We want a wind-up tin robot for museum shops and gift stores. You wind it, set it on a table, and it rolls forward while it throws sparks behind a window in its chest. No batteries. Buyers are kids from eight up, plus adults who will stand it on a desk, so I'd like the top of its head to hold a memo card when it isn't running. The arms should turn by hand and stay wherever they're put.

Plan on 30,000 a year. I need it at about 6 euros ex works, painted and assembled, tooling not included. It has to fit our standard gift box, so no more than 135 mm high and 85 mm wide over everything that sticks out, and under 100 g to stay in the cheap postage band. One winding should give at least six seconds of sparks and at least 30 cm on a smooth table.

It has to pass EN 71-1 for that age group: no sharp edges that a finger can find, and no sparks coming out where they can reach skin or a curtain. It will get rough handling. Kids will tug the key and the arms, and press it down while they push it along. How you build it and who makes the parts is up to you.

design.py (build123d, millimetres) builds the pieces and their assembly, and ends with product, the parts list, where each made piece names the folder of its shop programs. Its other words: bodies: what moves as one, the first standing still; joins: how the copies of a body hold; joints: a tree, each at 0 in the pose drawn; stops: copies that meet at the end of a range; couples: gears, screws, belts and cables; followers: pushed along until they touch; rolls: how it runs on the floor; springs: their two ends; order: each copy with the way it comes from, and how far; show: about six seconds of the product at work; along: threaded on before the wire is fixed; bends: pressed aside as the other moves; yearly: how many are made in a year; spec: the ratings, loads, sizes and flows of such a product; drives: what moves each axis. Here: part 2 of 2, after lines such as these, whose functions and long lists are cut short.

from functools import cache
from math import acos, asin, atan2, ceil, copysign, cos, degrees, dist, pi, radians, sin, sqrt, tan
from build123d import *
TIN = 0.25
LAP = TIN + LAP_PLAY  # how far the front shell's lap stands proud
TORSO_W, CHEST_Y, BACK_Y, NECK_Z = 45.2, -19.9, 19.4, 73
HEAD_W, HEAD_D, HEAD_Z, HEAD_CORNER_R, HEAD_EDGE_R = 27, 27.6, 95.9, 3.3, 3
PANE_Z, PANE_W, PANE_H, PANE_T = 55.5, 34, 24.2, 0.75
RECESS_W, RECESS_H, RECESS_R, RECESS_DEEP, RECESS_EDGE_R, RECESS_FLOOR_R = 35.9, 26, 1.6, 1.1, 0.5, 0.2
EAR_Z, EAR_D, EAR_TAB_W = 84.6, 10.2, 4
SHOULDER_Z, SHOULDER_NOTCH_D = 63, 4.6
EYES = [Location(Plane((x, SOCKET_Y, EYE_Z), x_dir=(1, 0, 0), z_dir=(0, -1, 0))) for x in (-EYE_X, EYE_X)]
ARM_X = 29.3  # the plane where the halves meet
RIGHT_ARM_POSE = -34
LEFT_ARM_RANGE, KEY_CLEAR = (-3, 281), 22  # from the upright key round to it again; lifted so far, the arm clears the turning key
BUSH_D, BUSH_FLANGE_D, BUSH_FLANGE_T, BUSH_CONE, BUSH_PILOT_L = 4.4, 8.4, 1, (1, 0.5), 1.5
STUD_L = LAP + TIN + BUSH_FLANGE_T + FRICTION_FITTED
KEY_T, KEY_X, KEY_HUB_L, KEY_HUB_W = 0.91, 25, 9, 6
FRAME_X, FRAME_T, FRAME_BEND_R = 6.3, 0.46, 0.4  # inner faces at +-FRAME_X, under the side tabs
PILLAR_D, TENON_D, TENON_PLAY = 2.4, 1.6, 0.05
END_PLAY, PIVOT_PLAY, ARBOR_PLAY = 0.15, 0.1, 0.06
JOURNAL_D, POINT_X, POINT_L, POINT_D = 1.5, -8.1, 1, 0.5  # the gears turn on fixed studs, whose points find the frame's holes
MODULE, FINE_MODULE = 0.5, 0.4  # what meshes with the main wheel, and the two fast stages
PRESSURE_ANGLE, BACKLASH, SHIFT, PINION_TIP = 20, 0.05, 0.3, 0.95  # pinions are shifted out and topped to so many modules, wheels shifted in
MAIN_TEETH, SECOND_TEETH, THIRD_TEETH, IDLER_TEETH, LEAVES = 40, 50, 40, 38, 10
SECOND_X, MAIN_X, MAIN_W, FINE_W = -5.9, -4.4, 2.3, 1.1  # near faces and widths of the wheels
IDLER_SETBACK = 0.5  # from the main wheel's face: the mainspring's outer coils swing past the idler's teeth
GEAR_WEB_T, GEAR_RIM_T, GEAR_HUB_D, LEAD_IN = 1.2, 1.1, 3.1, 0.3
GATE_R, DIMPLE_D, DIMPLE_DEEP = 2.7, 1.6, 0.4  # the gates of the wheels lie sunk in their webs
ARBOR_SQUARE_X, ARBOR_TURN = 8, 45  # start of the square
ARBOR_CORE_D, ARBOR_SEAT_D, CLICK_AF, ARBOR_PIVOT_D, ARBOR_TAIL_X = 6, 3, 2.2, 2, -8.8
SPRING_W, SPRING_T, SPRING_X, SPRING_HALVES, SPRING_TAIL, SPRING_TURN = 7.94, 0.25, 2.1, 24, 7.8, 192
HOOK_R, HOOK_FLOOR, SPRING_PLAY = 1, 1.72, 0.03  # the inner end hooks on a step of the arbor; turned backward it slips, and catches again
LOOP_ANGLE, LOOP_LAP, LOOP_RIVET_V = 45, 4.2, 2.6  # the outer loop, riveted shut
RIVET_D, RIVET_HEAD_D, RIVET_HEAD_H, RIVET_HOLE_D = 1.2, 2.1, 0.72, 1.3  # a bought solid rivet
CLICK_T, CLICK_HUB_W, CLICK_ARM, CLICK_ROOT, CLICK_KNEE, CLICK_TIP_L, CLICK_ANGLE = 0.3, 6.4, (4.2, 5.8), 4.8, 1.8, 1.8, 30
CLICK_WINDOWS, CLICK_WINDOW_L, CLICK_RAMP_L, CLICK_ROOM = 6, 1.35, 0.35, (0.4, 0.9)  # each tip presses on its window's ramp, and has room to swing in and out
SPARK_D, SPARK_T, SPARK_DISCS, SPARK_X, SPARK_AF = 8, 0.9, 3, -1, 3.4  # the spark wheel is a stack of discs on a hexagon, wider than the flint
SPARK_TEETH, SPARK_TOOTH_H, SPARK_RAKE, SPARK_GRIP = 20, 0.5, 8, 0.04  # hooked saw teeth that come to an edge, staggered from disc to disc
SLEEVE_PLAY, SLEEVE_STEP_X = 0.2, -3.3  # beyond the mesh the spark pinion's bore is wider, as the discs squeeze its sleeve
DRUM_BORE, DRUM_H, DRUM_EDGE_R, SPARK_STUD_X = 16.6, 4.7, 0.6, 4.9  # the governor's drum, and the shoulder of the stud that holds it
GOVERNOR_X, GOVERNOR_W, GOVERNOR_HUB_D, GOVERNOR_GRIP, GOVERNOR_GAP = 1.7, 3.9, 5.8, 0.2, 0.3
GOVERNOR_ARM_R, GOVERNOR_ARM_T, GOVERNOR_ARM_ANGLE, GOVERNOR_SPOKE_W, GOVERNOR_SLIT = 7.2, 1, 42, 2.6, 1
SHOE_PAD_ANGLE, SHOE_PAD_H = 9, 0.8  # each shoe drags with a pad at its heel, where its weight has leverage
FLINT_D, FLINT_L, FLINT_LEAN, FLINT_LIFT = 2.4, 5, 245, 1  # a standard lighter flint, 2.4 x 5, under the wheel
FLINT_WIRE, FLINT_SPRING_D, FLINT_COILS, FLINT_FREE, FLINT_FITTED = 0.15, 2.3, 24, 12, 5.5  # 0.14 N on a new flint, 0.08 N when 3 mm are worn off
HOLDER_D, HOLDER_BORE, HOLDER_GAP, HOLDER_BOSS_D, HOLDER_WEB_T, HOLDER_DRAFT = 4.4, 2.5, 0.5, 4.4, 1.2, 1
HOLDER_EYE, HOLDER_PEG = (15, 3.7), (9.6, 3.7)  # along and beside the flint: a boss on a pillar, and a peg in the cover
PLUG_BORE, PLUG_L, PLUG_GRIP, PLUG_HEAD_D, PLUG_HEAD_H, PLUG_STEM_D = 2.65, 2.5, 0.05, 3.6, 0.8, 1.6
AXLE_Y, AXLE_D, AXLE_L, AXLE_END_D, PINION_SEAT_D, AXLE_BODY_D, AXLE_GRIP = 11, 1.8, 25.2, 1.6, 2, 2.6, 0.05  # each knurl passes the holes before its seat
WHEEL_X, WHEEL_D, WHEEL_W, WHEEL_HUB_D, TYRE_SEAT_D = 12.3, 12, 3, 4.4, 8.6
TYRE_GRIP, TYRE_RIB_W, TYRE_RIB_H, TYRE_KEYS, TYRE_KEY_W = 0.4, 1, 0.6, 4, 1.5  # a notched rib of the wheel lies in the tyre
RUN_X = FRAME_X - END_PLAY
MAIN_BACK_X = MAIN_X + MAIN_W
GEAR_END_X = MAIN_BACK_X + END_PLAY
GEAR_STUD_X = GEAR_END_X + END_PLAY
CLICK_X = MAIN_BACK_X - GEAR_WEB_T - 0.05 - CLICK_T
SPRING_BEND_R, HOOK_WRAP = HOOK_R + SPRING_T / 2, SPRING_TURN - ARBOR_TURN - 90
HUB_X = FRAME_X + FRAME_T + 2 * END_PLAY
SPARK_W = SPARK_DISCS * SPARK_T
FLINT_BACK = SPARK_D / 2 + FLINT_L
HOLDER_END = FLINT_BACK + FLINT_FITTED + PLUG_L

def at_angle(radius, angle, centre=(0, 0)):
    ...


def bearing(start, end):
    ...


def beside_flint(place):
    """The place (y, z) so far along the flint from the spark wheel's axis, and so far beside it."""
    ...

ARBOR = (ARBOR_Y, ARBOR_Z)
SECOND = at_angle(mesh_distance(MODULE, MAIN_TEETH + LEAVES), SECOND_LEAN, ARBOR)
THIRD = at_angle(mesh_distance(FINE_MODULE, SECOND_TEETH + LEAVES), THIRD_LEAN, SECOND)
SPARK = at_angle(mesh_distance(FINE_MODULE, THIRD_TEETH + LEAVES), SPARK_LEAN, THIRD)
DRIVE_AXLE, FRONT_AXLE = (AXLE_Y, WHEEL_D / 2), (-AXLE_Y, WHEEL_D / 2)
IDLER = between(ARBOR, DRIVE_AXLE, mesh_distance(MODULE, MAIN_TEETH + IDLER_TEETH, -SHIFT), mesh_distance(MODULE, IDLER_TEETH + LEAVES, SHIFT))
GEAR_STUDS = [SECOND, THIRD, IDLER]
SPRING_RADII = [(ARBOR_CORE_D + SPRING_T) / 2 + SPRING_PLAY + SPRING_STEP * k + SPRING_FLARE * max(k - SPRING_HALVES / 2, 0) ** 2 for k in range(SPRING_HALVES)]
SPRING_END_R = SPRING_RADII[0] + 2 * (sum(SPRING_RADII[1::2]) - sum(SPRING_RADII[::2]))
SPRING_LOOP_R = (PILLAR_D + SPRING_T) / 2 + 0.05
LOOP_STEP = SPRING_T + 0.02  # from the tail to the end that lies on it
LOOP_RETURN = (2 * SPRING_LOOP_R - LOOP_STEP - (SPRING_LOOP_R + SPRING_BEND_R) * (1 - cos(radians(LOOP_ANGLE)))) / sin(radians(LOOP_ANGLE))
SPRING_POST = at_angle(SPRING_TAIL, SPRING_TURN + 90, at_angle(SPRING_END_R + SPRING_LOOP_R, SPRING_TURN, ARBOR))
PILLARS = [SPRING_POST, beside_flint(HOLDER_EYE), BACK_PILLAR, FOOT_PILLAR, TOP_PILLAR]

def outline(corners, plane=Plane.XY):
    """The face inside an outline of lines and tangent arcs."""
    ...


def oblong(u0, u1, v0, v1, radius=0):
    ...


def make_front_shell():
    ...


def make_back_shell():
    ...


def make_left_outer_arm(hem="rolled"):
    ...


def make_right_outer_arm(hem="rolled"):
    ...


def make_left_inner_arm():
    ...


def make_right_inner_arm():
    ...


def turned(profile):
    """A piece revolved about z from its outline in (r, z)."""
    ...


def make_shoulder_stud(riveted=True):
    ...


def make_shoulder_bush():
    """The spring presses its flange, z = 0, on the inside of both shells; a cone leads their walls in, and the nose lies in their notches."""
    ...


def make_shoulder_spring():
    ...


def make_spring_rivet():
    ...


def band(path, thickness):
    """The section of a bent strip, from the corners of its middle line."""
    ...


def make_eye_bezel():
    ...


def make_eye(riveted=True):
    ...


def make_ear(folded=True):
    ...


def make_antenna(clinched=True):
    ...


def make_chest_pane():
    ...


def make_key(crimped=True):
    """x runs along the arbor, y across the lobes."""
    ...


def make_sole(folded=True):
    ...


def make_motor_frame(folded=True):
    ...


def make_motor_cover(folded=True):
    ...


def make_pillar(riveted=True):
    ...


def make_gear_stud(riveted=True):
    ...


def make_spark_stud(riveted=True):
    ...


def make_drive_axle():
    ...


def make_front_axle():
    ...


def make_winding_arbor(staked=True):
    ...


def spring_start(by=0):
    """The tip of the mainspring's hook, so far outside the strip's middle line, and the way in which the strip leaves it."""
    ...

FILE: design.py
def spring_moves():
    """The strip's middle line from there: (length, 0) is a straight, (radius, degrees) a bend, anticlockwise if positive."""
    hook = [(SPRING_RADII[0] - SPRING_BEND_R - HOOK_FLOOR - SPRING_PLAY, 0), (SPRING_BEND_R, 90), (SPRING_RADII[0], HOOK_WRAP)]
    loop = [(SPRING_LOOP_R, -180), (SPRING_LOOP_R, -LOOP_ANGLE), (LOOP_RETURN, 0), (SPRING_BEND_R, LOOP_ANGLE), (LOOP_LAP, 0)]
    return hook + [(radius, 180) for radius in SPRING_RADII] + [(SPRING_TAIL, 0)] + loop


def make_mainspring():
    """A hook, half turns that grow anticlockwise from the arbor, a straight tail, and a loop for the post whose end lies on the tail."""
    with BuildPart() as spring:
        with BuildSketch():
            with BuildLine():
                ends = []
                for by in (-SPRING_T / 2, SPRING_T / 2):
                    place, way = spring_start(by)
                    tip = place
                    for size, angle in spring_moves():
                        edge = JernArc(place, way, size + by * copysign(1, angle), angle) if angle else Line(place, place + way * size)
                        place, way = edge @ 1, edge % 1
                    ends.append((tip, place))
                for pair in zip(*ends):
                    Line(*pair)
            make_face()
        extrude(amount=SPRING_W / 2, both=True)
        with BuildSketch(Plane((SPRING_END_R, LOOP_RIVET_V, 0), z_dir=(1, 0, 0))):
            Circle(RIVET_HOLE_D / 2)
        extrude(amount=2 * SPRING_T, both=True, mode=Mode.SUBTRACT)
    return spring.part


def click_outline(tip):
    """The click seen flat, its two arms ending at v = tip; they push anticlockwise."""
    hub, (inner, outer) = CLICK_HUB_W / 2, CLICK_ARM
    root = CLICK_ROOT + outer - inner + 0.2
    half = [(-1, -root, 2), (outer, -root, 2), (outer, tip, 0), (inner, tip, 0), (inner, -CLICK_ROOT, 0.45), (hub, -CLICK_ROOT, 0.45), (hub, CLICK_ROOT, 1.5)]
    return half + [(-u, -v, r) for u, v, r in half]


def click_tip():
    """The middle line of an arm's end, in (v, z)."""
    knee = (CLICK_KNEE, CLICK_T / 2)
    return [(0, CLICK_T / 2), (*knee, 4.5 * CLICK_T), at_angle(CLICK_TIP_L, CLICK_ANGLE, knee)]


def make_click():
    with BuildPart() as click:
        extrude(outline(click_outline(0)), CLICK_T, dir=(0, 0, 1))
        tip = extrude(outline(band(click_tip(), CLICK_T), Plane.YZ.offset(CLICK_ARM[0])), CLICK_ARM[1] - CLICK_ARM[0], dir=(1, 0, 0))
        add(tip.rotate(Axis.Z, 180))
        Box(CLICK_AF, CLICK_AF, 1, mode=Mode.SUBTRACT)
    return click.part


def click_window():
    """A window of the main wheel's web in (v, z): a tip of the click bears on its square end, and rides out over the ramp."""
    end, web = max(c[0] for c in band(click_tip(), CLICK_T)) + 0.02, MAIN_BACK_X - GEAR_WEB_T
    start = end - CLICK_WINDOW_L
    return [(start, web), (end, web), (end, MAIN_BACK_X), (start + CLICK_RAMP_L, MAIN_BACK_X), (start + CLICK_RAMP_L, web + CLICK_RAMP_L * tan(radians(CLICK_ANGLE)))]


def root_radius(module, teeth, shift):
    return module * (teeth / 2 - 1.25 + shift)


def tooth_flank(module, teeth, shift):
    """(radius, half angle) up an involute flank, from the top of the rounded root to the tip."""
    pitch, alpha = module * teeth / 2, radians(PRESSURE_ANGLE)
    base, root, tip = pitch * cos(alpha), root_radius(module, teeth, shift) + module / 4, pitch + module * (shift + (PINION_TIP if shift > 0 else 1))
    half = (module * (pi / 2 + 2 * shift * tan(alpha)) - BACKLASH) / (2 * pitch) + tan(alpha) - alpha
    start = max(base, root)
    leans = [(r, acos(min(base / r, 1))) for r in (root, start, (start + tip) / 2, tip)]
    return [(r, degrees(half - tan(a) + a)) for r, a in leans]


def gear(module, teeth, shift, z0, z1):
    """A spur gear from z0 to z1, a tooth on +x."""
    root, start, middle, top = tooth_flank(module, teeth, shift)
    edges = []
    for k in range(teeth):
        turn = 360 * k / teeth
        for side in (-1, 1):
            points = [at_angle(r, turn + side * a) for r, a in (root, start, middle, top)]
            edges += [Edge.make_line(*points[:2])] if start[0] > root[0] else []
            edges.append(Edge.make_three_point_arc(*points[1:]))
        edges.append(Edge.make_circle(top[0], start_angle=turn - top[1], end_angle=turn + top[1]))
        gap = [(root[0], root[1]), (root_radius(module, teeth, shift), 180 / teeth), (root[0], 360 / teeth - root[1])]
        edges.append(Edge.make_three_point_arc(*(at_angle(r, turn + a) for r, a in gap)))
    with BuildPart() as piece:
        extrude(Plane.XY.offset(z0) * Face(Wire(edges)), z1 - z0, dir=(0, 0, 1))
    return piece.part


def hub(z1=GEAR_END_X):
    """A gear's hub, which runs between the frame and its stud's shoulder."""
    return turned(oblong(0, GEAR_HUB_D / 2, -RUN_X, z1))


def bore(diameter, z0, z1):
    """A bore with a lead-in at z1, where it goes on."""
    r = diameter / 2
    return turned([(0, z0), (r, z0), (r, z1 - LEAD_IN), (r + LEAD_IN / 2, z1), (0, z1)])


def dimple(z):
    """The hollow for a gate in a wheel's face at z."""
    return Pos(GATE_R, 0, z) * Cylinder(DIMPLE_D / 2, 2 * DIMPLE_DEEP, mode=Mode.PRIVATE)


def hollow(teeth, shift, inner=0):
    """What is cored out of a wide wheel, from its rim in to that radius and down to its web."""
    rim, web = root_radius(MODULE, teeth, shift) - GEAR_RIM_T, MAIN_BACK_X - GEAR_WEB_T
    return turned([(inner, MAIN_X), (rim, MAIN_X), (rim, web, 0.3), (inner, web, inner and 0.3)])


def make_main_wheel():
    """Free on the arbor; the click lies in its hollow."""
    inner, outer = CLICK_ARM[0] - CLICK_ROOM[0], CLICK_ARM[1] + CLICK_ROOM[1]
    with BuildPart() as wheel:
        add(gear(MODULE, MAIN_TEETH, -SHIFT, MAIN_X, MAIN_BACK_X))
        add(hollow(MAIN_TEETH, -SHIFT), mode=Mode.SUBTRACT)
        add(bore(ARBOR_SEAT_D + ARBOR_PLAY, MAIN_X, MAIN_BACK_X), mode=Mode.SUBTRACT)
        add(dimple(MAIN_BACK_X), mode=Mode.SUBTRACT)
        window = extrude(outline(click_window(), Plane.YZ.offset(inner)), outer - inner, dir=(1, 0, 0), mode=Mode.PRIVATE)
        with PolarLocations(0, CLICK_WINDOWS):
            add(window, mode=Mode.SUBTRACT)
    return wheel.part


def make_second_gear():
    with BuildPart() as piece:
        add(gear(FINE_MODULE, SECOND_TEETH, -SHIFT, SECOND_X, SECOND_X + FINE_W))
        add(gear(MODULE, LEAVES, SHIFT, SECOND_X + FINE_W, MAIN_BACK_X))
        add(dimple(SECOND_X), mode=Mode.SUBTRACT)
        add(hub())
        add(bore(JOURNAL_D + PIVOT_PLAY, -RUN_X, GEAR_END_X), mode=Mode.SUBTRACT)
    return piece.part


def make_third_gear():
    with BuildPart() as piece:
        add(gear(FINE_MODULE, LEAVES, SHIFT, SECOND_X, MAIN_X))
        add(gear(FINE_MODULE, THIRD_TEETH, -SHIFT, MAIN_X, MAIN_X + FINE_W))
        add(hub())
        add(bore(JOURNAL_D + PIVOT_PLAY, -RUN_X, GEAR_END_X), mode=Mode.SUBTRACT)
    return piece.part


def make_idler():
    with BuildPart() as idler:
        rim, room = gear(MODULE, IDLER_TEETH, 0, MAIN_X, MAIN_BACK_X), hollow(IDLER_TEETH, 0, GEAR_HUB_D / 2)
        with Locations((0, 0, -IDLER_SETBACK)):
            add(rim)
            add(room, mode=Mode.SUBTRACT)
        add(hub())
        add(bore(JOURNAL_D + PIVOT_PLAY, -RUN_X, GEAR_END_X), mode=Mode.SUBTRACT)
    return idler.part


def make_axle_pinion():
    with BuildPart() as pinion:
        add(gear(MODULE, LEAVES, SHIFT, SECOND_X, GEAR_STUD_X))
        add(turned(oblong(0, root_radius(MODULE, LEAVES, SHIFT) - 0.1, -RUN_X, SECOND_X)))
        add(bore(PINION_SEAT_D - AXLE_GRIP, -RUN_X, GEAR_STUD_X), mode=Mode.SUBTRACT)
    return pinion.part


def make_spark_pinion():
    """The leaves, whose ends stop the spark wheel, and a hexagon sleeve for wheel and governor."""
    shoulder, end = SPARK_X - SPARK_W / 2, SPARK_STUD_X - END_PLAY
    journal, sleeve = (JOURNAL_D + PIVOT_PLAY) / 2, (JOURNAL_D + SLEEVE_PLAY) / 2
    with BuildPart() as pinion:
        add(gear(FINE_MODULE, LEAVES, SHIFT, SECOND_X + FINE_W, shoulder))
        add(hub(shoulder))
        with BuildSketch(Plane.XY.offset(shoulder)):
            RegularPolygon((SPARK_AF + SPARK_GRIP) / 2, 6, major_radius=False)
        extrude(amount=SPARK_W)
        with BuildSketch(Plane.XY.offset(shoulder + SPARK_W)):
            RegularPolygon((SPARK_AF + SPARK_GRIP) / 2, 6, major_radius=False)
        extrude(amount=end - shoulder - SPARK_W, taper=1.5)
        add(turned([(0, -RUN_X), (journal, -RUN_X), (journal, SLEEVE_STEP_X), (sleeve, SLEEVE_STEP_X + LEAD_IN), (0, SLEEVE_STEP_X + LEAD_IN)]), mode=Mode.SUBTRACT)
        add(bore(2 * sleeve, SLEEVE_STEP_X + LEAD_IN, end), mode=Mode.SUBTRACT)
    return pinion.part


def spark_outline():
    """Saw teeth, which cut as the wheel turns clockwise."""
    step, tip, root = 360 / SPARK_TEETH, SPARK_D / 2, SPARK_D / 2 - SPARK_TOOTH_H
    hook = degrees(SPARK_TOOTH_H * tan(radians(SPARK_RAKE)) / root)
    return [(*at_angle(radius, k * step + angle), corner) for k in range(SPARK_TEETH) for radius, angle, corner in ((root, hook, 0.1), (tip, 0, 0))]


def spark_hole():
    return [at_angle(SPARK_AF / sqrt(3), 60 * k) for k in range(6)]


def make_spark_wheel():
    with BuildPart() as disc:
        with BuildSketch():
            add(outline(spark_outline()))
            add(outline(spark_hole()), mode=Mode.SUBTRACT)
        extrude(amount=SPARK_T)
    return disc.part


def ring_sector(r0, r1, start, angle):
    """The part of a ring that runs anticlockwise from start."""
    return Face.revolve(Edge.make_line(at_angle(r0, start), at_angle(r1, start)), angle, Axis.Z)


def make_governor():
    """Two shoes on trailing arms; above some 700 rpm they swing out, and their pads drag in the drum. The hub stops on the spark wheel."""
    inner, outer = GOVERNOR_HUB_D / 2 + GOVERNOR_SLIT, DRUM_BORE / 2 - GOVERNOR_GAP
    arm = (GOVERNOR_ARM_R - GOVERNOR_ARM_T / 2, GOVERNOR_ARM_R + GOVERNOR_ARM_T / 2)
    with BuildPart() as governor:
        with BuildSketch(mode=Mode.PRIVATE) as shoes:
            for start in (0, 180):
                add(ring_sector(inner, outer - SHOE_PAD_H, start + GOVERNOR_ARM_ANGLE, 180 - GOVERNOR_ARM_ANGLE))
                add(ring_sector(inner, outer, start + GOVERNOR_ARM_ANGLE, SHOE_PAD_ANGLE))
            Rectangle(DRUM_BORE, GOVERNOR_SPOKE_W + 2 * GOVERNOR_SLIT, mode=Mode.SUBTRACT)
        with BuildSketch():
            Circle(arm[1])
            Rectangle(DRUM_BORE, GOVERNOR_SPOKE_W, mode=Mode.INTERSECT)
            for start in (0, 180):
                add(ring_sector(*arm, start, GOVERNOR_ARM_ANGLE + 1))
            add(shoes.sketch)
            Circle(GOVERNOR_HUB_D / 2)
        extrude(amount=GOVERNOR_W)
        with BuildSketch():
            Circle(GOVERNOR_HUB_D / 2)
        extrude(amount=SPARK_X + SPARK_W / 2 - GOVERNOR_X)
        with BuildSketch():
            RegularPolygon((SPARK_AF - GOVERNOR_GRIP - 0.1) / 2, 6, major_radius=False)
        extrude(amount=GOVERNOR_W, both=True, mode=Mode.SUBTRACT)
    return governor.part


def drum_path():
    """The drum's middle line in (r, z), from the hole in its floor to its rim at z = 0."""
    r, floor = (DRUM_BORE + TIN) / 2, DRUM_H - TIN / 2
    return [((TENON_D + TENON_PLAY) / 2, floor), (r, floor, DRUM_EDGE_R + TIN / 2), (r, 0)]


def make_governor_drum():
    return turned(band(drum_path(), TIN))


def flint_way(start=0):
    """The plane across the flint, so far from the spark wheel's axis, in the holder's coordinates."""
    return Plane((start, 0, SPARK_X), x_dir=(0, 1, 0), z_dir=(1, 0, 0))


def holder_bore():
    """Straight where it guides the flint and where it grips the plug, and drafted between."""
    mouth, guide, seat = SPARK_D / 2 + HOLDER_GAP, HOLDER_BORE / 2, PLUG_BORE / 2
    lead_in = [(seat, HOLDER_END - LEAD_IN), (seat + LEAD_IN / 2, HOLDER_END), (0, HOLDER_END)]
    return turned([(0, mouth), (guide, mouth), (guide, FLINT_BACK - 1.5), (seat, HOLDER_END - PLUG_L), *lead_in])


def make_flint_holder():
    """A tube along x for flint, spring and plug; a boss between the plates and a peg in the cover stand on a web beside it. z is the spark wheel's axis."""
    mouth, r, end, slope = SPARK_D / 2 + HOLDER_GAP, HOLDER_D / 2, FRAME_X - 0.05, tan(radians(HOLDER_DRAFT))
    boss, eye, post, peg = HOLDER_BOSS_D / 2, (PILLAR_D + PIVOT_PLAY) / 2, PILLAR_D / 2, TENON_D / 2
    with BuildPart() as holder:
        with Locations(flint_way()):
            add(turned([(0, mouth), (r - 0.4, mouth), (r, mouth + 1.5), (r, HOLDER_END - 0.3), (r - 0.3, HOLDER_END), (0, HOLDER_END)]))
        with BuildSketch(Plane.XY.offset(SPARK_X)):
            add(outline([(HOLDER_PEG[0] - 2, 0, 0), (HOLDER_EYE[0], 0, 0), (HOLDER_EYE[0], HOLDER_EYE[1] + 1.6, 0), (HOLDER_PEG[0] - 2, HOLDER_PEG[1] + 1.6, 1.5)]))
        extrude(amount=HOLDER_WEB_T / 2, both=True)
        with Locations(HOLDER_EYE):
            add(turned([(0, -end), (boss - slope * (end + SPARK_X), -end), (boss, SPARK_X), (boss - slope * (end - SPARK_X), end), (0, end)]))
            add(bore(2 * eye, -end, end), mode=Mode.SUBTRACT)
        with Locations(HOLDER_PEG):
            tip = FRAME_X + FRAME_T + 2 * LEAD_IN
            add(turned([(0, SPARK_X), (post + slope * (end - SPARK_X), SPARK_X), (post, end), (peg, end), (peg, tip - LEAD_IN), (peg - LEAD_IN, tip), (0, tip)]))
        with Locations(flint_way()):
            add(holder_bore(), mode=Mode.SUBTRACT)
    return holder.part


def make_flint():
    with BuildPart() as flint:
        Cylinder(FLINT_D / 2, FLINT_L, align=(Align.CENTER, Align.CENTER, Align.MIN))
        chamfer(flint.edges().filter_by(GeomType.CIRCLE), 0.1)
    return flint.part


def make_flint_spring():
    return turned(oblong(FLINT_SPRING_D / 2 - FLINT_WIRE, FLINT_SPRING_D / 2, 0, FLINT_FITTED))


def plug_profile():
    """A stem that guides the spring, a knurled shank, and a head that seats on the holder's end at z = 0."""
    stem, shank, head, tip = PLUG_STEM_D / 2, (PLUG_BORE + PLUG_GRIP) / 2, PLUG_HEAD_D / 2, FLINT_LIFT - FLINT_FITTED - PLUG_L
    return [(0, tip), (stem - LEAD_IN, tip), (stem, tip + LEAD_IN), (stem, -PLUG_L), (shank - 0.1, -PLUG_L), (shank, LEAD_IN - PLUG_L), (shank, 0), (head, 0), (head, PLUG_HEAD_H, 0.3), (0, PLUG_HEAD_H)]


def make_flint_plug():
    return turned(plug_profile())


def wheel_profile(tread):
    """A floor wheel in (r, z): its hub, which runs against the frame, the given corners of its rim, and a blind bore that bottoms on the axle's end."""
    r, floor = (AXLE_END_D - AXLE_GRIP) / 2, AXLE_L / 2
    hub = [(0, floor), (r, floor), (r, HUB_X + LEAD_IN), (r + LEAD_IN, HUB_X), (WHEEL_HUB_D / 2, HUB_X), (WHEEL_HUB_D / 2 + 0.1, tread[0][1], 0.4)]
    return hub + tread + [(0, WHEEL_X + WHEEL_W / 2)]


def tyre_rib():
    """The rib round a drive wheel; its notches key the tyre."""
    r = TYRE_SEAT_D / 2
    with BuildPart() as rib:
        add(turned([(r - 1, WHEEL_X - TYRE_RIB_W / 2), (r + TYRE_RIB_H, WHEEL_X - TYRE_RIB_W / 2, 0.2), (r + TYRE_RIB_H, WHEEL_X + TYRE_RIB_W / 2, 0.2), (r - 1, WHEEL_X + TYRE_RIB_W / 2)]))
        with Locations((0, 0, WHEEL_X)), PolarLocations(r, TYRE_KEYS):
            Box(3, TYRE_KEY_W, WHEEL_W, mode=Mode.SUBTRACT)
    return rib.part


def make_drive_wheel():
    seat, z0, z1 = TYRE_SEAT_D / 2, WHEEL_X - WHEEL_W / 2, WHEEL_X + WHEEL_W / 2
    with BuildPart() as wheel:
        add(turned(wheel_profile([(seat, z0), (seat, z1 - LEAD_IN), (seat - LEAD_IN, z1)])))
        add(tyre_rib())
    return wheel.part


def make_front_wheel():
    return turned(wheel_profile([(WHEEL_D / 2, WHEEL_X - WHEEL_W / 2, 0.6), (WHEEL_D / 2, WHEEL_X + WHEEL_W / 2, 0.6)]))


def make_tyre():
    r, z0, z1 = (TYRE_SEAT_D - TYRE_GRIP) / 2, WHEEL_X - WHEEL_W / 2, WHEEL_X + WHEEL_W / 2
    with BuildPart() as tyre:
        add(turned([(r, z0), (WHEEL_D / 2, z0, 0.6), (WHEEL_D / 2, z1, 0.6), (r, z1)]))
        add(tyre_rib(), mode=Mode.SUBTRACT)
    return tyre.part


def on_axis(place, x=0, turn=0):
    """Puts a piece's z axis along the robot's x, through (y, z)."""
    return Pos(x, *place) * Plane.YZ.location * Rot(0, 0, turn)


def facing_out(place, x, turn=0):
    """The same, with the piece's z pointing away from the middle; x = +-0.0 tells the side."""
    return on_axis(place, x, turn) * Rot(0, 180 if copysign(1, x) < 0 else 0, 0)


def meshed(driver, driver_teeth, driver_turn, place, teeth):
    """The turn at which a gear's gap meets the driver's tooth."""
    way = bearing(driver, place)
    return way + 180 + 180 / teeth + (way - driver_turn) * driver_teeth / teeth


SECOND_TURN = meshed(ARBOR, MAIN_TEETH, ARBOR_TURN, SECOND, LEAVES)
THIRD_TURN = meshed(SECOND, SECOND_TEETH, SECOND_TURN, THIRD, LEAVES)
SPARK_TURN = meshed(THIRD, THIRD_TEETH, THIRD_TURN, SPARK, LEAVES)
IDLER_TURN = meshed(ARBOR, MAIN_TEETH, ARBOR_TURN, IDLER, IDLER_TEETH)
AXLE_TURN = meshed(IDLER, IDLER_TEETH, IDLER_TURN, DRIVE_AXLE, LEAVES)
SHOULDER_AXIS, EAR_AXIS = (0, SHOULDER_Z), (0, EAR_Z)
LEFT_ARM, RIGHT_ARM = on_axis(SHOULDER_AXIS, ARM_X), on_axis(SHOULDER_AXIS, -ARM_X, RIGHT_ARM_POSE)

SEAM_X, WALL_X = TORSO_W / 2 + LAP, TORSO_W / 2 - TIN
MAINSPRING, HOLDER = on_axis(ARBOR, SPRING_X, SPRING_TURN), on_axis(SPARK, 0, FLINT_LEAN)

if __name__ == "__main__":
    bezel, eye, ear = make_eye_bezel(), make_eye(), make_ear()
    stud, bush, spring = make_shoulder_stud(), make_shoulder_bush(), make_shoulder_spring()
    pillar, gear_stud, disc = make_pillar(), make_gear_stud(), make_spark_wheel()
    drive_wheel, tyre, front_wheel = make_drive_wheel(), make_tyre(), make_front_wheel()
    assembly = Compound(children=[
        Location() * make_back_shell(),  # Back shell-1
        Location() * make_front_shell(),  # Front shell-1
        Location() * make_sole(),  # Sole-1
        Pos(0, CHEST_Y + RECESS_DEEP, PANE_Z) * Rot(90, 0, 0) * make_chest_pane(),  # Chest pane-1
        *[place * bezel for place in EYES],  # Eye bezel
        *[place * eye for place in EYES],  # Eye
        *[facing_out(EAR_AXIS, way * (HEAD_W / 2 + LAP)) * ear for way in (1, -1)],  # Ear
        Location() * make_antenna(),  # Antenna-1
        LEFT_ARM * make_left_outer_arm(),  # Left outer arm-1
        LEFT_ARM * make_left_inner_arm(),  # Left inner arm-1
        RIGHT_ARM * make_right_outer_arm(),  # Right outer arm-1
        RIGHT_ARM * make_right_inner_arm(),  # Right inner arm-1
        *[facing_out(SHOULDER_AXIS, way * SEAM_X) * stud for way in (1, -1)],  # Shoulder stud
        *[facing_out(SHOULDER_AXIS, way * WALL_X) * bush for way in (1, -1)],  # Shoulder bush
        *[facing_out(SHOULDER_AXIS, way * (SEAM_X - STUD_L)) * spring for way in (1, -1)],  # Shoulder spring
        Pos(KEY_X, *ARBOR) * Rot(90, 0, 0) * make_key(),  # Key-1
        Location() * make_motor_frame(),  # Motor frame-1
        Location() * make_motor_cover(),  # Motor cover-1
        *[on_axis(place) * pillar for place in PILLARS],  # Pillar
        *[on_axis(place) * gear_stud for place in GEAR_STUDS],  # Gear stud
        on_axis(SPARK) * make_spark_stud(),  # Spark stud-1
        on_axis(ARBOR, 0, ARBOR_TURN) * make_winding_arbor(),  # Winding arbor-1
        MAINSPRING * make_mainspring(),  # Mainspring-1
        MAINSPRING * Pos(SPRING_END_R + LOOP_STEP + SPRING_T / 2, LOOP_RIVET_V) * Rot(0, 90, 0) * make_spring_rivet(),  # Spring rivet-1
        on_axis(ARBOR, CLICK_X, ARBOR_TURN) * make_click(),  # Click-1
        on_axis(ARBOR, 0, ARBOR_TURN) * make_main_wheel(),  # Main wheel-1
        on_axis(SECOND, 0, SECOND_TURN) * make_second_gear(),  # Second gear-1
        on_axis(THIRD, 0, THIRD_TURN) * make_third_gear(),  # Third gear-1
        on_axis(SPARK, 0, SPARK_TURN) * make_spark_pinion(),  # Spark pinion-1
        *[on_axis(SPARK, SPARK_X - SPARK_W / 2 + k * SPARK_T, SPARK_TURN + 60 * k) * disc for k in range(SPARK_DISCS)],  # Spark wheel
        on_axis(SPARK, GOVERNOR_X, SPARK_TURN) * make_governor(),  # Governor-1
        on_axis(SPARK, FRAME_X - DRUM_H) * make_governor_drum(),  # Governor drum-1
        HOLDER * make_flint_holder(),  # Flint holder-1
        HOLDER * flint_way(SPARK_D / 2).location * make_flint(),  # Flint-1
        HOLDER * flint_way(FLINT_BACK).location * make_flint_spring(),  # Flint spring-1
        HOLDER * flint_way(HOLDER_END).location * make_flint_plug(),  # Flint plug-1
        on_axis(IDLER, 0, IDLER_TURN) * make_idler(),  # Idler-1
        on_axis(DRIVE_AXLE) * make_drive_axle(),  # Drive axle-1
        on_axis(FRONT_AXLE) * make_front_axle(),  # Front axle-1
        on_axis(DRIVE_AXLE, 0, AXLE_TURN) * make_axle_pinion(),  # Axle pinion-1
        *[facing_out(DRIVE_AXLE, side) * drive_wheel for side in (0.0, -0.0)],  # Drive wheel
        *[facing_out(DRIVE_AXLE, side) * tyre for side in (0.0, -0.0)],  # Tyre
        *[facing_out(FRONT_AXLE, side) * front_wheel for side in (0.0, -0.0)],  # Front wheel
    ])


def made(name, material, finish, **more):
    return {name: {"folder": name.lower().replace(" ", "_"), "material": material, "finish": finish, **more}}


def hinge(name, moves, place, x=0, on="body", **more):
    return {"name": name, "type": "hinge", "on": on, "moves": moves, "at": [x, *place], "axis": [1, 0, 0], **more}


def put(copies, way, travel):
    return {"put": copies if isinstance(copies, list) else [copies], "from": way, "travel": travel}


def first(copy):
    return {"put": [copy]}


LEFT, RIGHT, FRONT, BELOW = [1, 0, 0], [-1, 0, 0], [0, -1, 0], [0, 0, -1]


def arm_group(side, number, outward):
    pieces = [(f"Shoulder spring-{number}", 7), (f"Shoulder bush-{number}", 6), (f"{side} inner arm-1", 8), (f"{side} outer arm-1", 10)]
    return {"group": f"{side} arm", "steps": [first(f"Shoulder stud-{number}"), *(put(copy, outward, travel) for copy, travel in pieces)]}


def on_flint(distance):
    return [SPARK_X, *beside_flint((distance, 0))]


STEEL, WIRE, ACETAL, NYLON = "steel DC01", "cold-heading steel C10C", "acetal (POM)", "PA6"
BLACK, RED = "#121214 paint", "#d3202a"
PILLAR_COPIES, STUD_COPIES = [f"Pillar-{k + 1}" for k in range(len(PILLARS))], [f"Gear stud-{k + 1}" for k in range(len(GEAR_STUDS))]
DISC_COPIES = [f"Spark wheel-{k + 1}" for k in range(SPARK_DISCS)]
FLINT_OUT = [0, *at_angle(1, FLINT_LEAN)]
RUN = 360 * 2

# Mainspring: 3.7 turns to solid on the arbor, then 114 N mm and a strain of 0.67% (1,370 MPa); 1.2 J. It is wound clockwise.
# Train: 4 x 5 x 4 = 80 to the spark wheel, at 66%: 0.94 N mm fully wound, or 0.23 N at the rim.
# Flint: 0.14 N at a friction of 0.5 drags with 0.07 N; with the floor wheels that asks 38 N mm of the spring, a third of its peak.
# The governor takes what is over, and holds the wheel between 2,300 and 700 rpm: 2.3 turns, 0.35 m and 8.5 s with a new flint, 10 s with a worn one.
# Wheels: 4 x 12 mm x pi = 151 mm a turn of the key. Second gear's leaves: 11 N, 35 MPa at the root.
product = {
    "name": "Wind-up tin toy robot",
    "yearly": 30000,
    "pieces": {
        **made("Front shell", STEEL, BLACK),
        **made("Back shell", STEEL, BLACK),
        **made("Sole", STEEL, "tin", set=True),
        **made("Chest pane", "PC V0", "#6e0a1c plastic", flexible=True),  # tinted and translucent
        **made("Eye bezel", STEEL, "nickel"),
        **made("Eye", WIRE, f"{RED} paint", set=True),
        **made("Ear", STEEL, "#77736c paint", set=True),
        **made("Antenna", "stainless steel 304", "stainless steel", flexible=True, set=True),
        **made("Left outer arm", STEEL, BLACK, set=True),
        **made("Left inner arm", STEEL, BLACK),
        **made("Right outer arm", STEEL, BLACK, set=True),
        **made("Right inner arm", STEEL, BLACK),
        **made("Shoulder stud", WIRE, "zinc steel", set=True),
        **made("Shoulder bush", NYLON, "white plastic"),
        **made("Shoulder spring", "spring steel", "steel"),
        **made("Key", STEEL, "nickel", set=True),
        **made("Motor frame", STEEL, "tin", set=True),
        **made("Motor cover", STEEL, "tin", set=True),
        **made("Pillar", WIRE, "zinc steel", set=True),
        **made("Gear stud", WIRE, "steel", set=True),
        **made("Spark stud", WIRE, "steel", set=True),
        **made("Winding arbor", WIRE, "nickel", set=True),
        **made("Mainspring", "spring steel", "blackened steel", flexible=True),  # drawn run down
        "Spring rivet": {"bought": f"RIVET {RIVET_D}x{LOOP_STEP + SPRING_T:g}"},
        **made("Click", "spring steel", "blackened steel", flexible=True),
        **made("Main wheel", ACETAL, "white plastic"),
        **made("Second gear", NYLON, "#e6dcc0 plastic"),
        **made("Third gear", ACETAL, "white plastic"),
        **made("Spark pinion", "PA6 V0", "#e6dcc0 plastic"),
        **made("Spark wheel", "steel C45", "blackened steel"),
        **made("Governor", "rubber NBR", "black rubber"),
        **made("Governor drum", STEEL, "tin"),
        **made("Flint holder", "PA6 V0", "black plastic"),
        "Flint": {"bought": "lighter flint 2.4 x 5", "material": "ferrocerium", "finish": "dark grey", "grams": 0.152},
        **made("Flint spring", "spring steel", "steel"),
        **made("Flint plug", WIRE, "zinc steel"),
        **made("Idler", NYLON, "#e6dcc0 plastic"),
        **made("Drive axle", WIRE, "steel"),
        **made("Front axle", WIRE, "steel"),
        **made("Axle pinion", ACETAL, "white plastic"),
        **made("Drive wheel", ACETAL, f"{RED} plastic"),
        **made("Tyre", "rubber NR", f"{RED} rubber"),
        **made("Front wheel", ACETAL, f"{RED} plastic"),
    },
    "bodies": {
        "body": ["Back shell-1"],
        "left arm": ["Left outer arm-1", "Left inner arm-1", "Shoulder stud-1", "Shoulder spring-1"],
        "right arm": ["Right outer arm-1", "Right inner arm-1", "Shoulder stud-2", "Shoulder spring-2"],
        "main wheel": ["Main wheel-1"],
        "arbor": ["Winding arbor-1", "Key-1", "Click-1"],
        "second shaft": ["Second gear-1"],
        "third shaft": ["Third gear-1"],
        "spark shaft": ["Spark pinion-1", *DISC_COPIES, "Governor-1"],
        "flint": ["Flint-1"],
        "idler": ["Idler-1"],
        "drive axle": ["Drive axle-1", "Axle pinion-1", "Drive wheel-1", "Drive wheel-2", "Tyre-1", "Tyre-2"],
        "front axle": ["Front axle-1", "Front wheel-1", "Front wheel-2"],
    },
    "joins": [
        *[[piece, shell, "stake"] for piece in ("Ear-1", "Ear-2", "Sole-1") for shell in ("Front shell-1", "Back shell-1")],  # folded tabs
        *[[f"Eye-{k}", "Front shell-1", "stake"] for k in (1, 2)],
        ["Chest pane-1", "Front shell-1", "snap"],  # bowed to go in
        ["Antenna-1", "Front shell-1", "snap"],  # its coil lets the straight ends spread over the cap; they are then clinched inside
        *[[f"{side} outer arm-1", f"{side} inner arm-1", "crimp"] for side in ("Left", "Right")],
        ["Shoulder stud-1", "Left inner arm-1", "stake"],
        ["Shoulder stud-2", "Right inner arm-1", "stake"],
        ["Motor frame-1", "Back shell-1", "stake"],  # two folded tabs
        ["Motor cover-1", "Back shell-1", "stake"],  # a folded tab
        ["Motor frame-1", "Motor cover-1", "stake"],  # a folded lug
        *[[copy, plate, "stake"] for copy in PILLAR_COPIES for plate in ("Motor frame-1", "Motor cover-1")],
        *[[copy, "Motor cover-1", "stake"] for copy in (*STUD_COPIES, "Spark stud-1")],
        ["Key-1", "Winding arbor-1", "crimp"],
        ["Winding arbor-1", "Click-1", "stake"],
        *[[copy, "Spark pinion-1", "press"] for copy in (*DISC_COPIES, "Governor-1")],
        ["Flint plug-1", "Flint holder-1", "press"],
        *[["Drive axle-1", copy, "press"] for copy in ("Axle pinion-1", "Drive wheel-1", "Drive wheel-2")],
        *[["Front axle-1", f"Front wheel-{k}", "press"] for k in (1, 2)],
        *[[f"Tyre-{k}", f"Drive wheel-{k}", "snap"] for k in (1, 2)],  # stretched over the rib
    ],
    "joints": [
        hinge("left shoulder", "left arm", SHOULDER_AXIS, SEAM_X, range=list(LEFT_ARM_RANGE), holds_by=["Shoulder spring-1", "Shoulder bush-1"]),
        hinge("right shoulder", "right arm", SHOULDER_AXIS, -SEAM_X, holds_by=["Shoulder spring-2", "Shoulder bush-2"]),
        # The click lets the arbor gain on the main wheel clockwise only, and the spring ends winding when it lies solid
        hinge("run", "main wheel", ARBOR, MAIN_BACK_X, after={"left shoulder": KEY_CLEAR}),
        hinge("wind", "arbor", ARBOR, MAIN_BACK_X, on="main wheel", after={"left shoulder": KEY_CLEAR}, holds_by=["Click-1", "Main wheel-1"]),
        hinge("second shaft", "second shaft", SECOND, MAIN_X),
        hinge("third shaft", "third shaft", THIRD, MAIN_X),
        hinge("spark shaft", "spark shaft", SPARK),
        # A new flint is drawn; its spring feeds it 3 mm more as it wears
        {"name": "flint", "type": "slide", "on": "body", "moves": "flint", "at": on_flint(SPARK_D / 2), "axis": [-v for v in FLINT_OUT], "range": [-FLINT_LIFT, 0]},
        hinge("idler", "idler", IDLER, MAIN_X),
        hinge("drive axle", "drive axle", DRIVE_AXLE),
        hinge("front axle", "front axle", FRONT_AXLE),
    ],
    # The spring turns the main wheel through arbor and click; rated and speed hold a little over half wound, peak fully wound
    "drives": [{"joint": "run", "by": ["Mainspring-1", "Main wheel-1"], "rated": 0.051, "peak": 0.114, "speed": 85}],
    "stops": [
        {"joint": "flint", "at": -FLINT_LIFT, "between": ["Flint-1", "Flint plug-1"]},
        {"joint": "flint", "at": 0, "between": ["Flint-1", "Spark wheel-2"]},
        *[{"joint": "left shoulder", "at": end, "between": ["Left outer arm-1", "Key-1"]} for end in LEFT_ARM_RANGE],
    ],
    "couples": [
        {"follows": "second shaft", "drive": "run", "ratio": -MAIN_TEETH / LEAVES, "between": ["Second gear-1", "Main wheel-1"]},
        {"follows": "third shaft", "drive": "second shaft", "ratio": -SECOND_TEETH / LEAVES, "between": ["Third gear-1", "Second gear-1"]},
        {"follows": "spark shaft", "drive": "third shaft", "ratio": -THIRD_TEETH / LEAVES, "between": ["Spark pinion-1", "Third gear-1"]},
        {"follows": "idler", "drive": "run", "ratio": -MAIN_TEETH / IDLER_TEETH, "between": ["Idler-1", "Main wheel-1"]},
        {"follows": "drive axle", "drive": "idler", "ratio": -IDLER_TEETH / LEAVES, "between": ["Axle pinion-1", "Idler-1"]},
    ],
    "followers": [{"joint": "flint", "between": ["Flint-1", "Spark wheel-2"], "toward": 1}],
    "bends": [["Click-1", "Main wheel-1"]],
    "springs": [
        {"copy": "Mainspring-1", "from": ["body", [SPRING_X, *SPRING_POST]], "to": ["arbor", [SPRING_X, *at_angle(SPRING_RADII[0], SPRING_TURN, ARBOR)]]},
        {"copy": "Flint spring-1", "from": ["body", on_flint(FLINT_BACK + FLINT_FITTED)], "to": ["flint", on_flint(FLINT_BACK)]},
        *[
            {"copy": f"Shoulder spring-{number}", "from": ["body", [way * (WALL_X - BUSH_FLANGE_T), *SHOULDER_AXIS]], "to": [arm, [way * (SEAM_X - STUD_L), *SHOULDER_AXIS]]}
            for number, way, arm in ((1, 1, "left arm"), (2, -1, "right arm"))
        ],
    ],
    "rolls": {"along": FRONT, "wheels": [["drive axle", "Tyre-1", "Tyre-2"], ["front axle", "Front wheel-1", "Front wheel-2"]], "driven_by": "drive axle"},
    "order": [
        {"group": "spark rotor", "steps": [first("Spark pinion-1"), *(put(copy, LEFT, 9) for copy in DISC_COPIES), put("Governor-1", LEFT, 6)]},
        {"group": "drive axle", "steps": [first("Drive axle-1"), put("Axle pinion-1", RIGHT, 13)]},
        *[{"group": f"drive wheel {k}", "steps": [first(f"Drive wheel-{k}"), put(f"Tyre-{k}", way, 5)]} for k, way in ((1, LEFT), (2, RIGHT))],
        {"group": "spring", "steps": [first("Mainspring-1"), put("Spring rivet-1", [0, *at_angle(1, SPRING_TURN)], 4)]},
        {"group": "arbor", "steps": [first("Winding arbor-1"), put("@spring", RIGHT, 16), put("Main wheel-1", RIGHT, 8), put("Click-1", RIGHT, 8)]},
        # The cover lies flat, with pillars and studs riveted upright in it; the gears drop on, and the frame closes over the studs' points
        {"group": "motor", "steps": [
            first("Motor cover-1"),
            put(PILLAR_COPIES + STUD_COPIES, RIGHT, 4),
            put("Governor drum-1", RIGHT, 16),
            put("Spark stud-1", RIGHT, 16),
            put("@spark rotor", RIGHT, 16),
            put("Flint holder-1", RIGHT, 17),
            put("Third gear-1", RIGHT, 8),
            put("@arbor", RIGHT, 45),
            put("Idler-1", RIGHT, 8),
            put("@drive axle", RIGHT, 23),
            put("Second gear-1", RIGHT, 8),
            put("Motor frame-1", RIGHT, 24),
            put("Flint-1", FLINT_OUT, 15),
            put("Flint spring-1", FLINT_OUT, 10),
            put("Flint plug-1", FLINT_OUT, 9),
            put("Front axle-1", LEFT, 25),
            put("@drive wheel 1", LEFT, 8),
            put("@drive wheel 2", RIGHT, 8),
            put("Front wheel-1", LEFT, 8),
            put("Front wheel-2", RIGHT, 8),
        ]},
        arm_group("Left", 1, LEFT),
        arm_group("Right", 2, RIGHT),
        {"group": "front", "steps": [
            first("Front shell-1"),
            put(["Eye bezel-1", "Eye bezel-2"], FRONT, 5),
            put(["Eye-1", "Eye-2"], FRONT, 6),
            put("Chest pane-1", FRONT, 5),
            put("Antenna-1", [0, 0, 1], 12),
        ]},
        first("Back shell-1"),
        put("@Left arm", FRONT, 45),
        put("@Right arm", FRONT, 45),
        put("@motor", FRONT, 45),
        put("@front", FRONT, 45),
        put("Ear-1", LEFT, 6),
        put("Ear-2", RIGHT, 6),
        put("Sole-1", BELOW, 6),
        put("Key-1", LEFT, 14),
    ],
    "show": [
        {"move": {"left shoulder": 200, "right shoulder": -50}, "seconds": 1},
        {"move": {"wind": -RUN}, "seconds": 1.5},
        {"move": {"run": RUN}, "seconds": 4, "steady": True},
    ],
    "spec": {"size": [74, None, 120], "grams": 80},
}
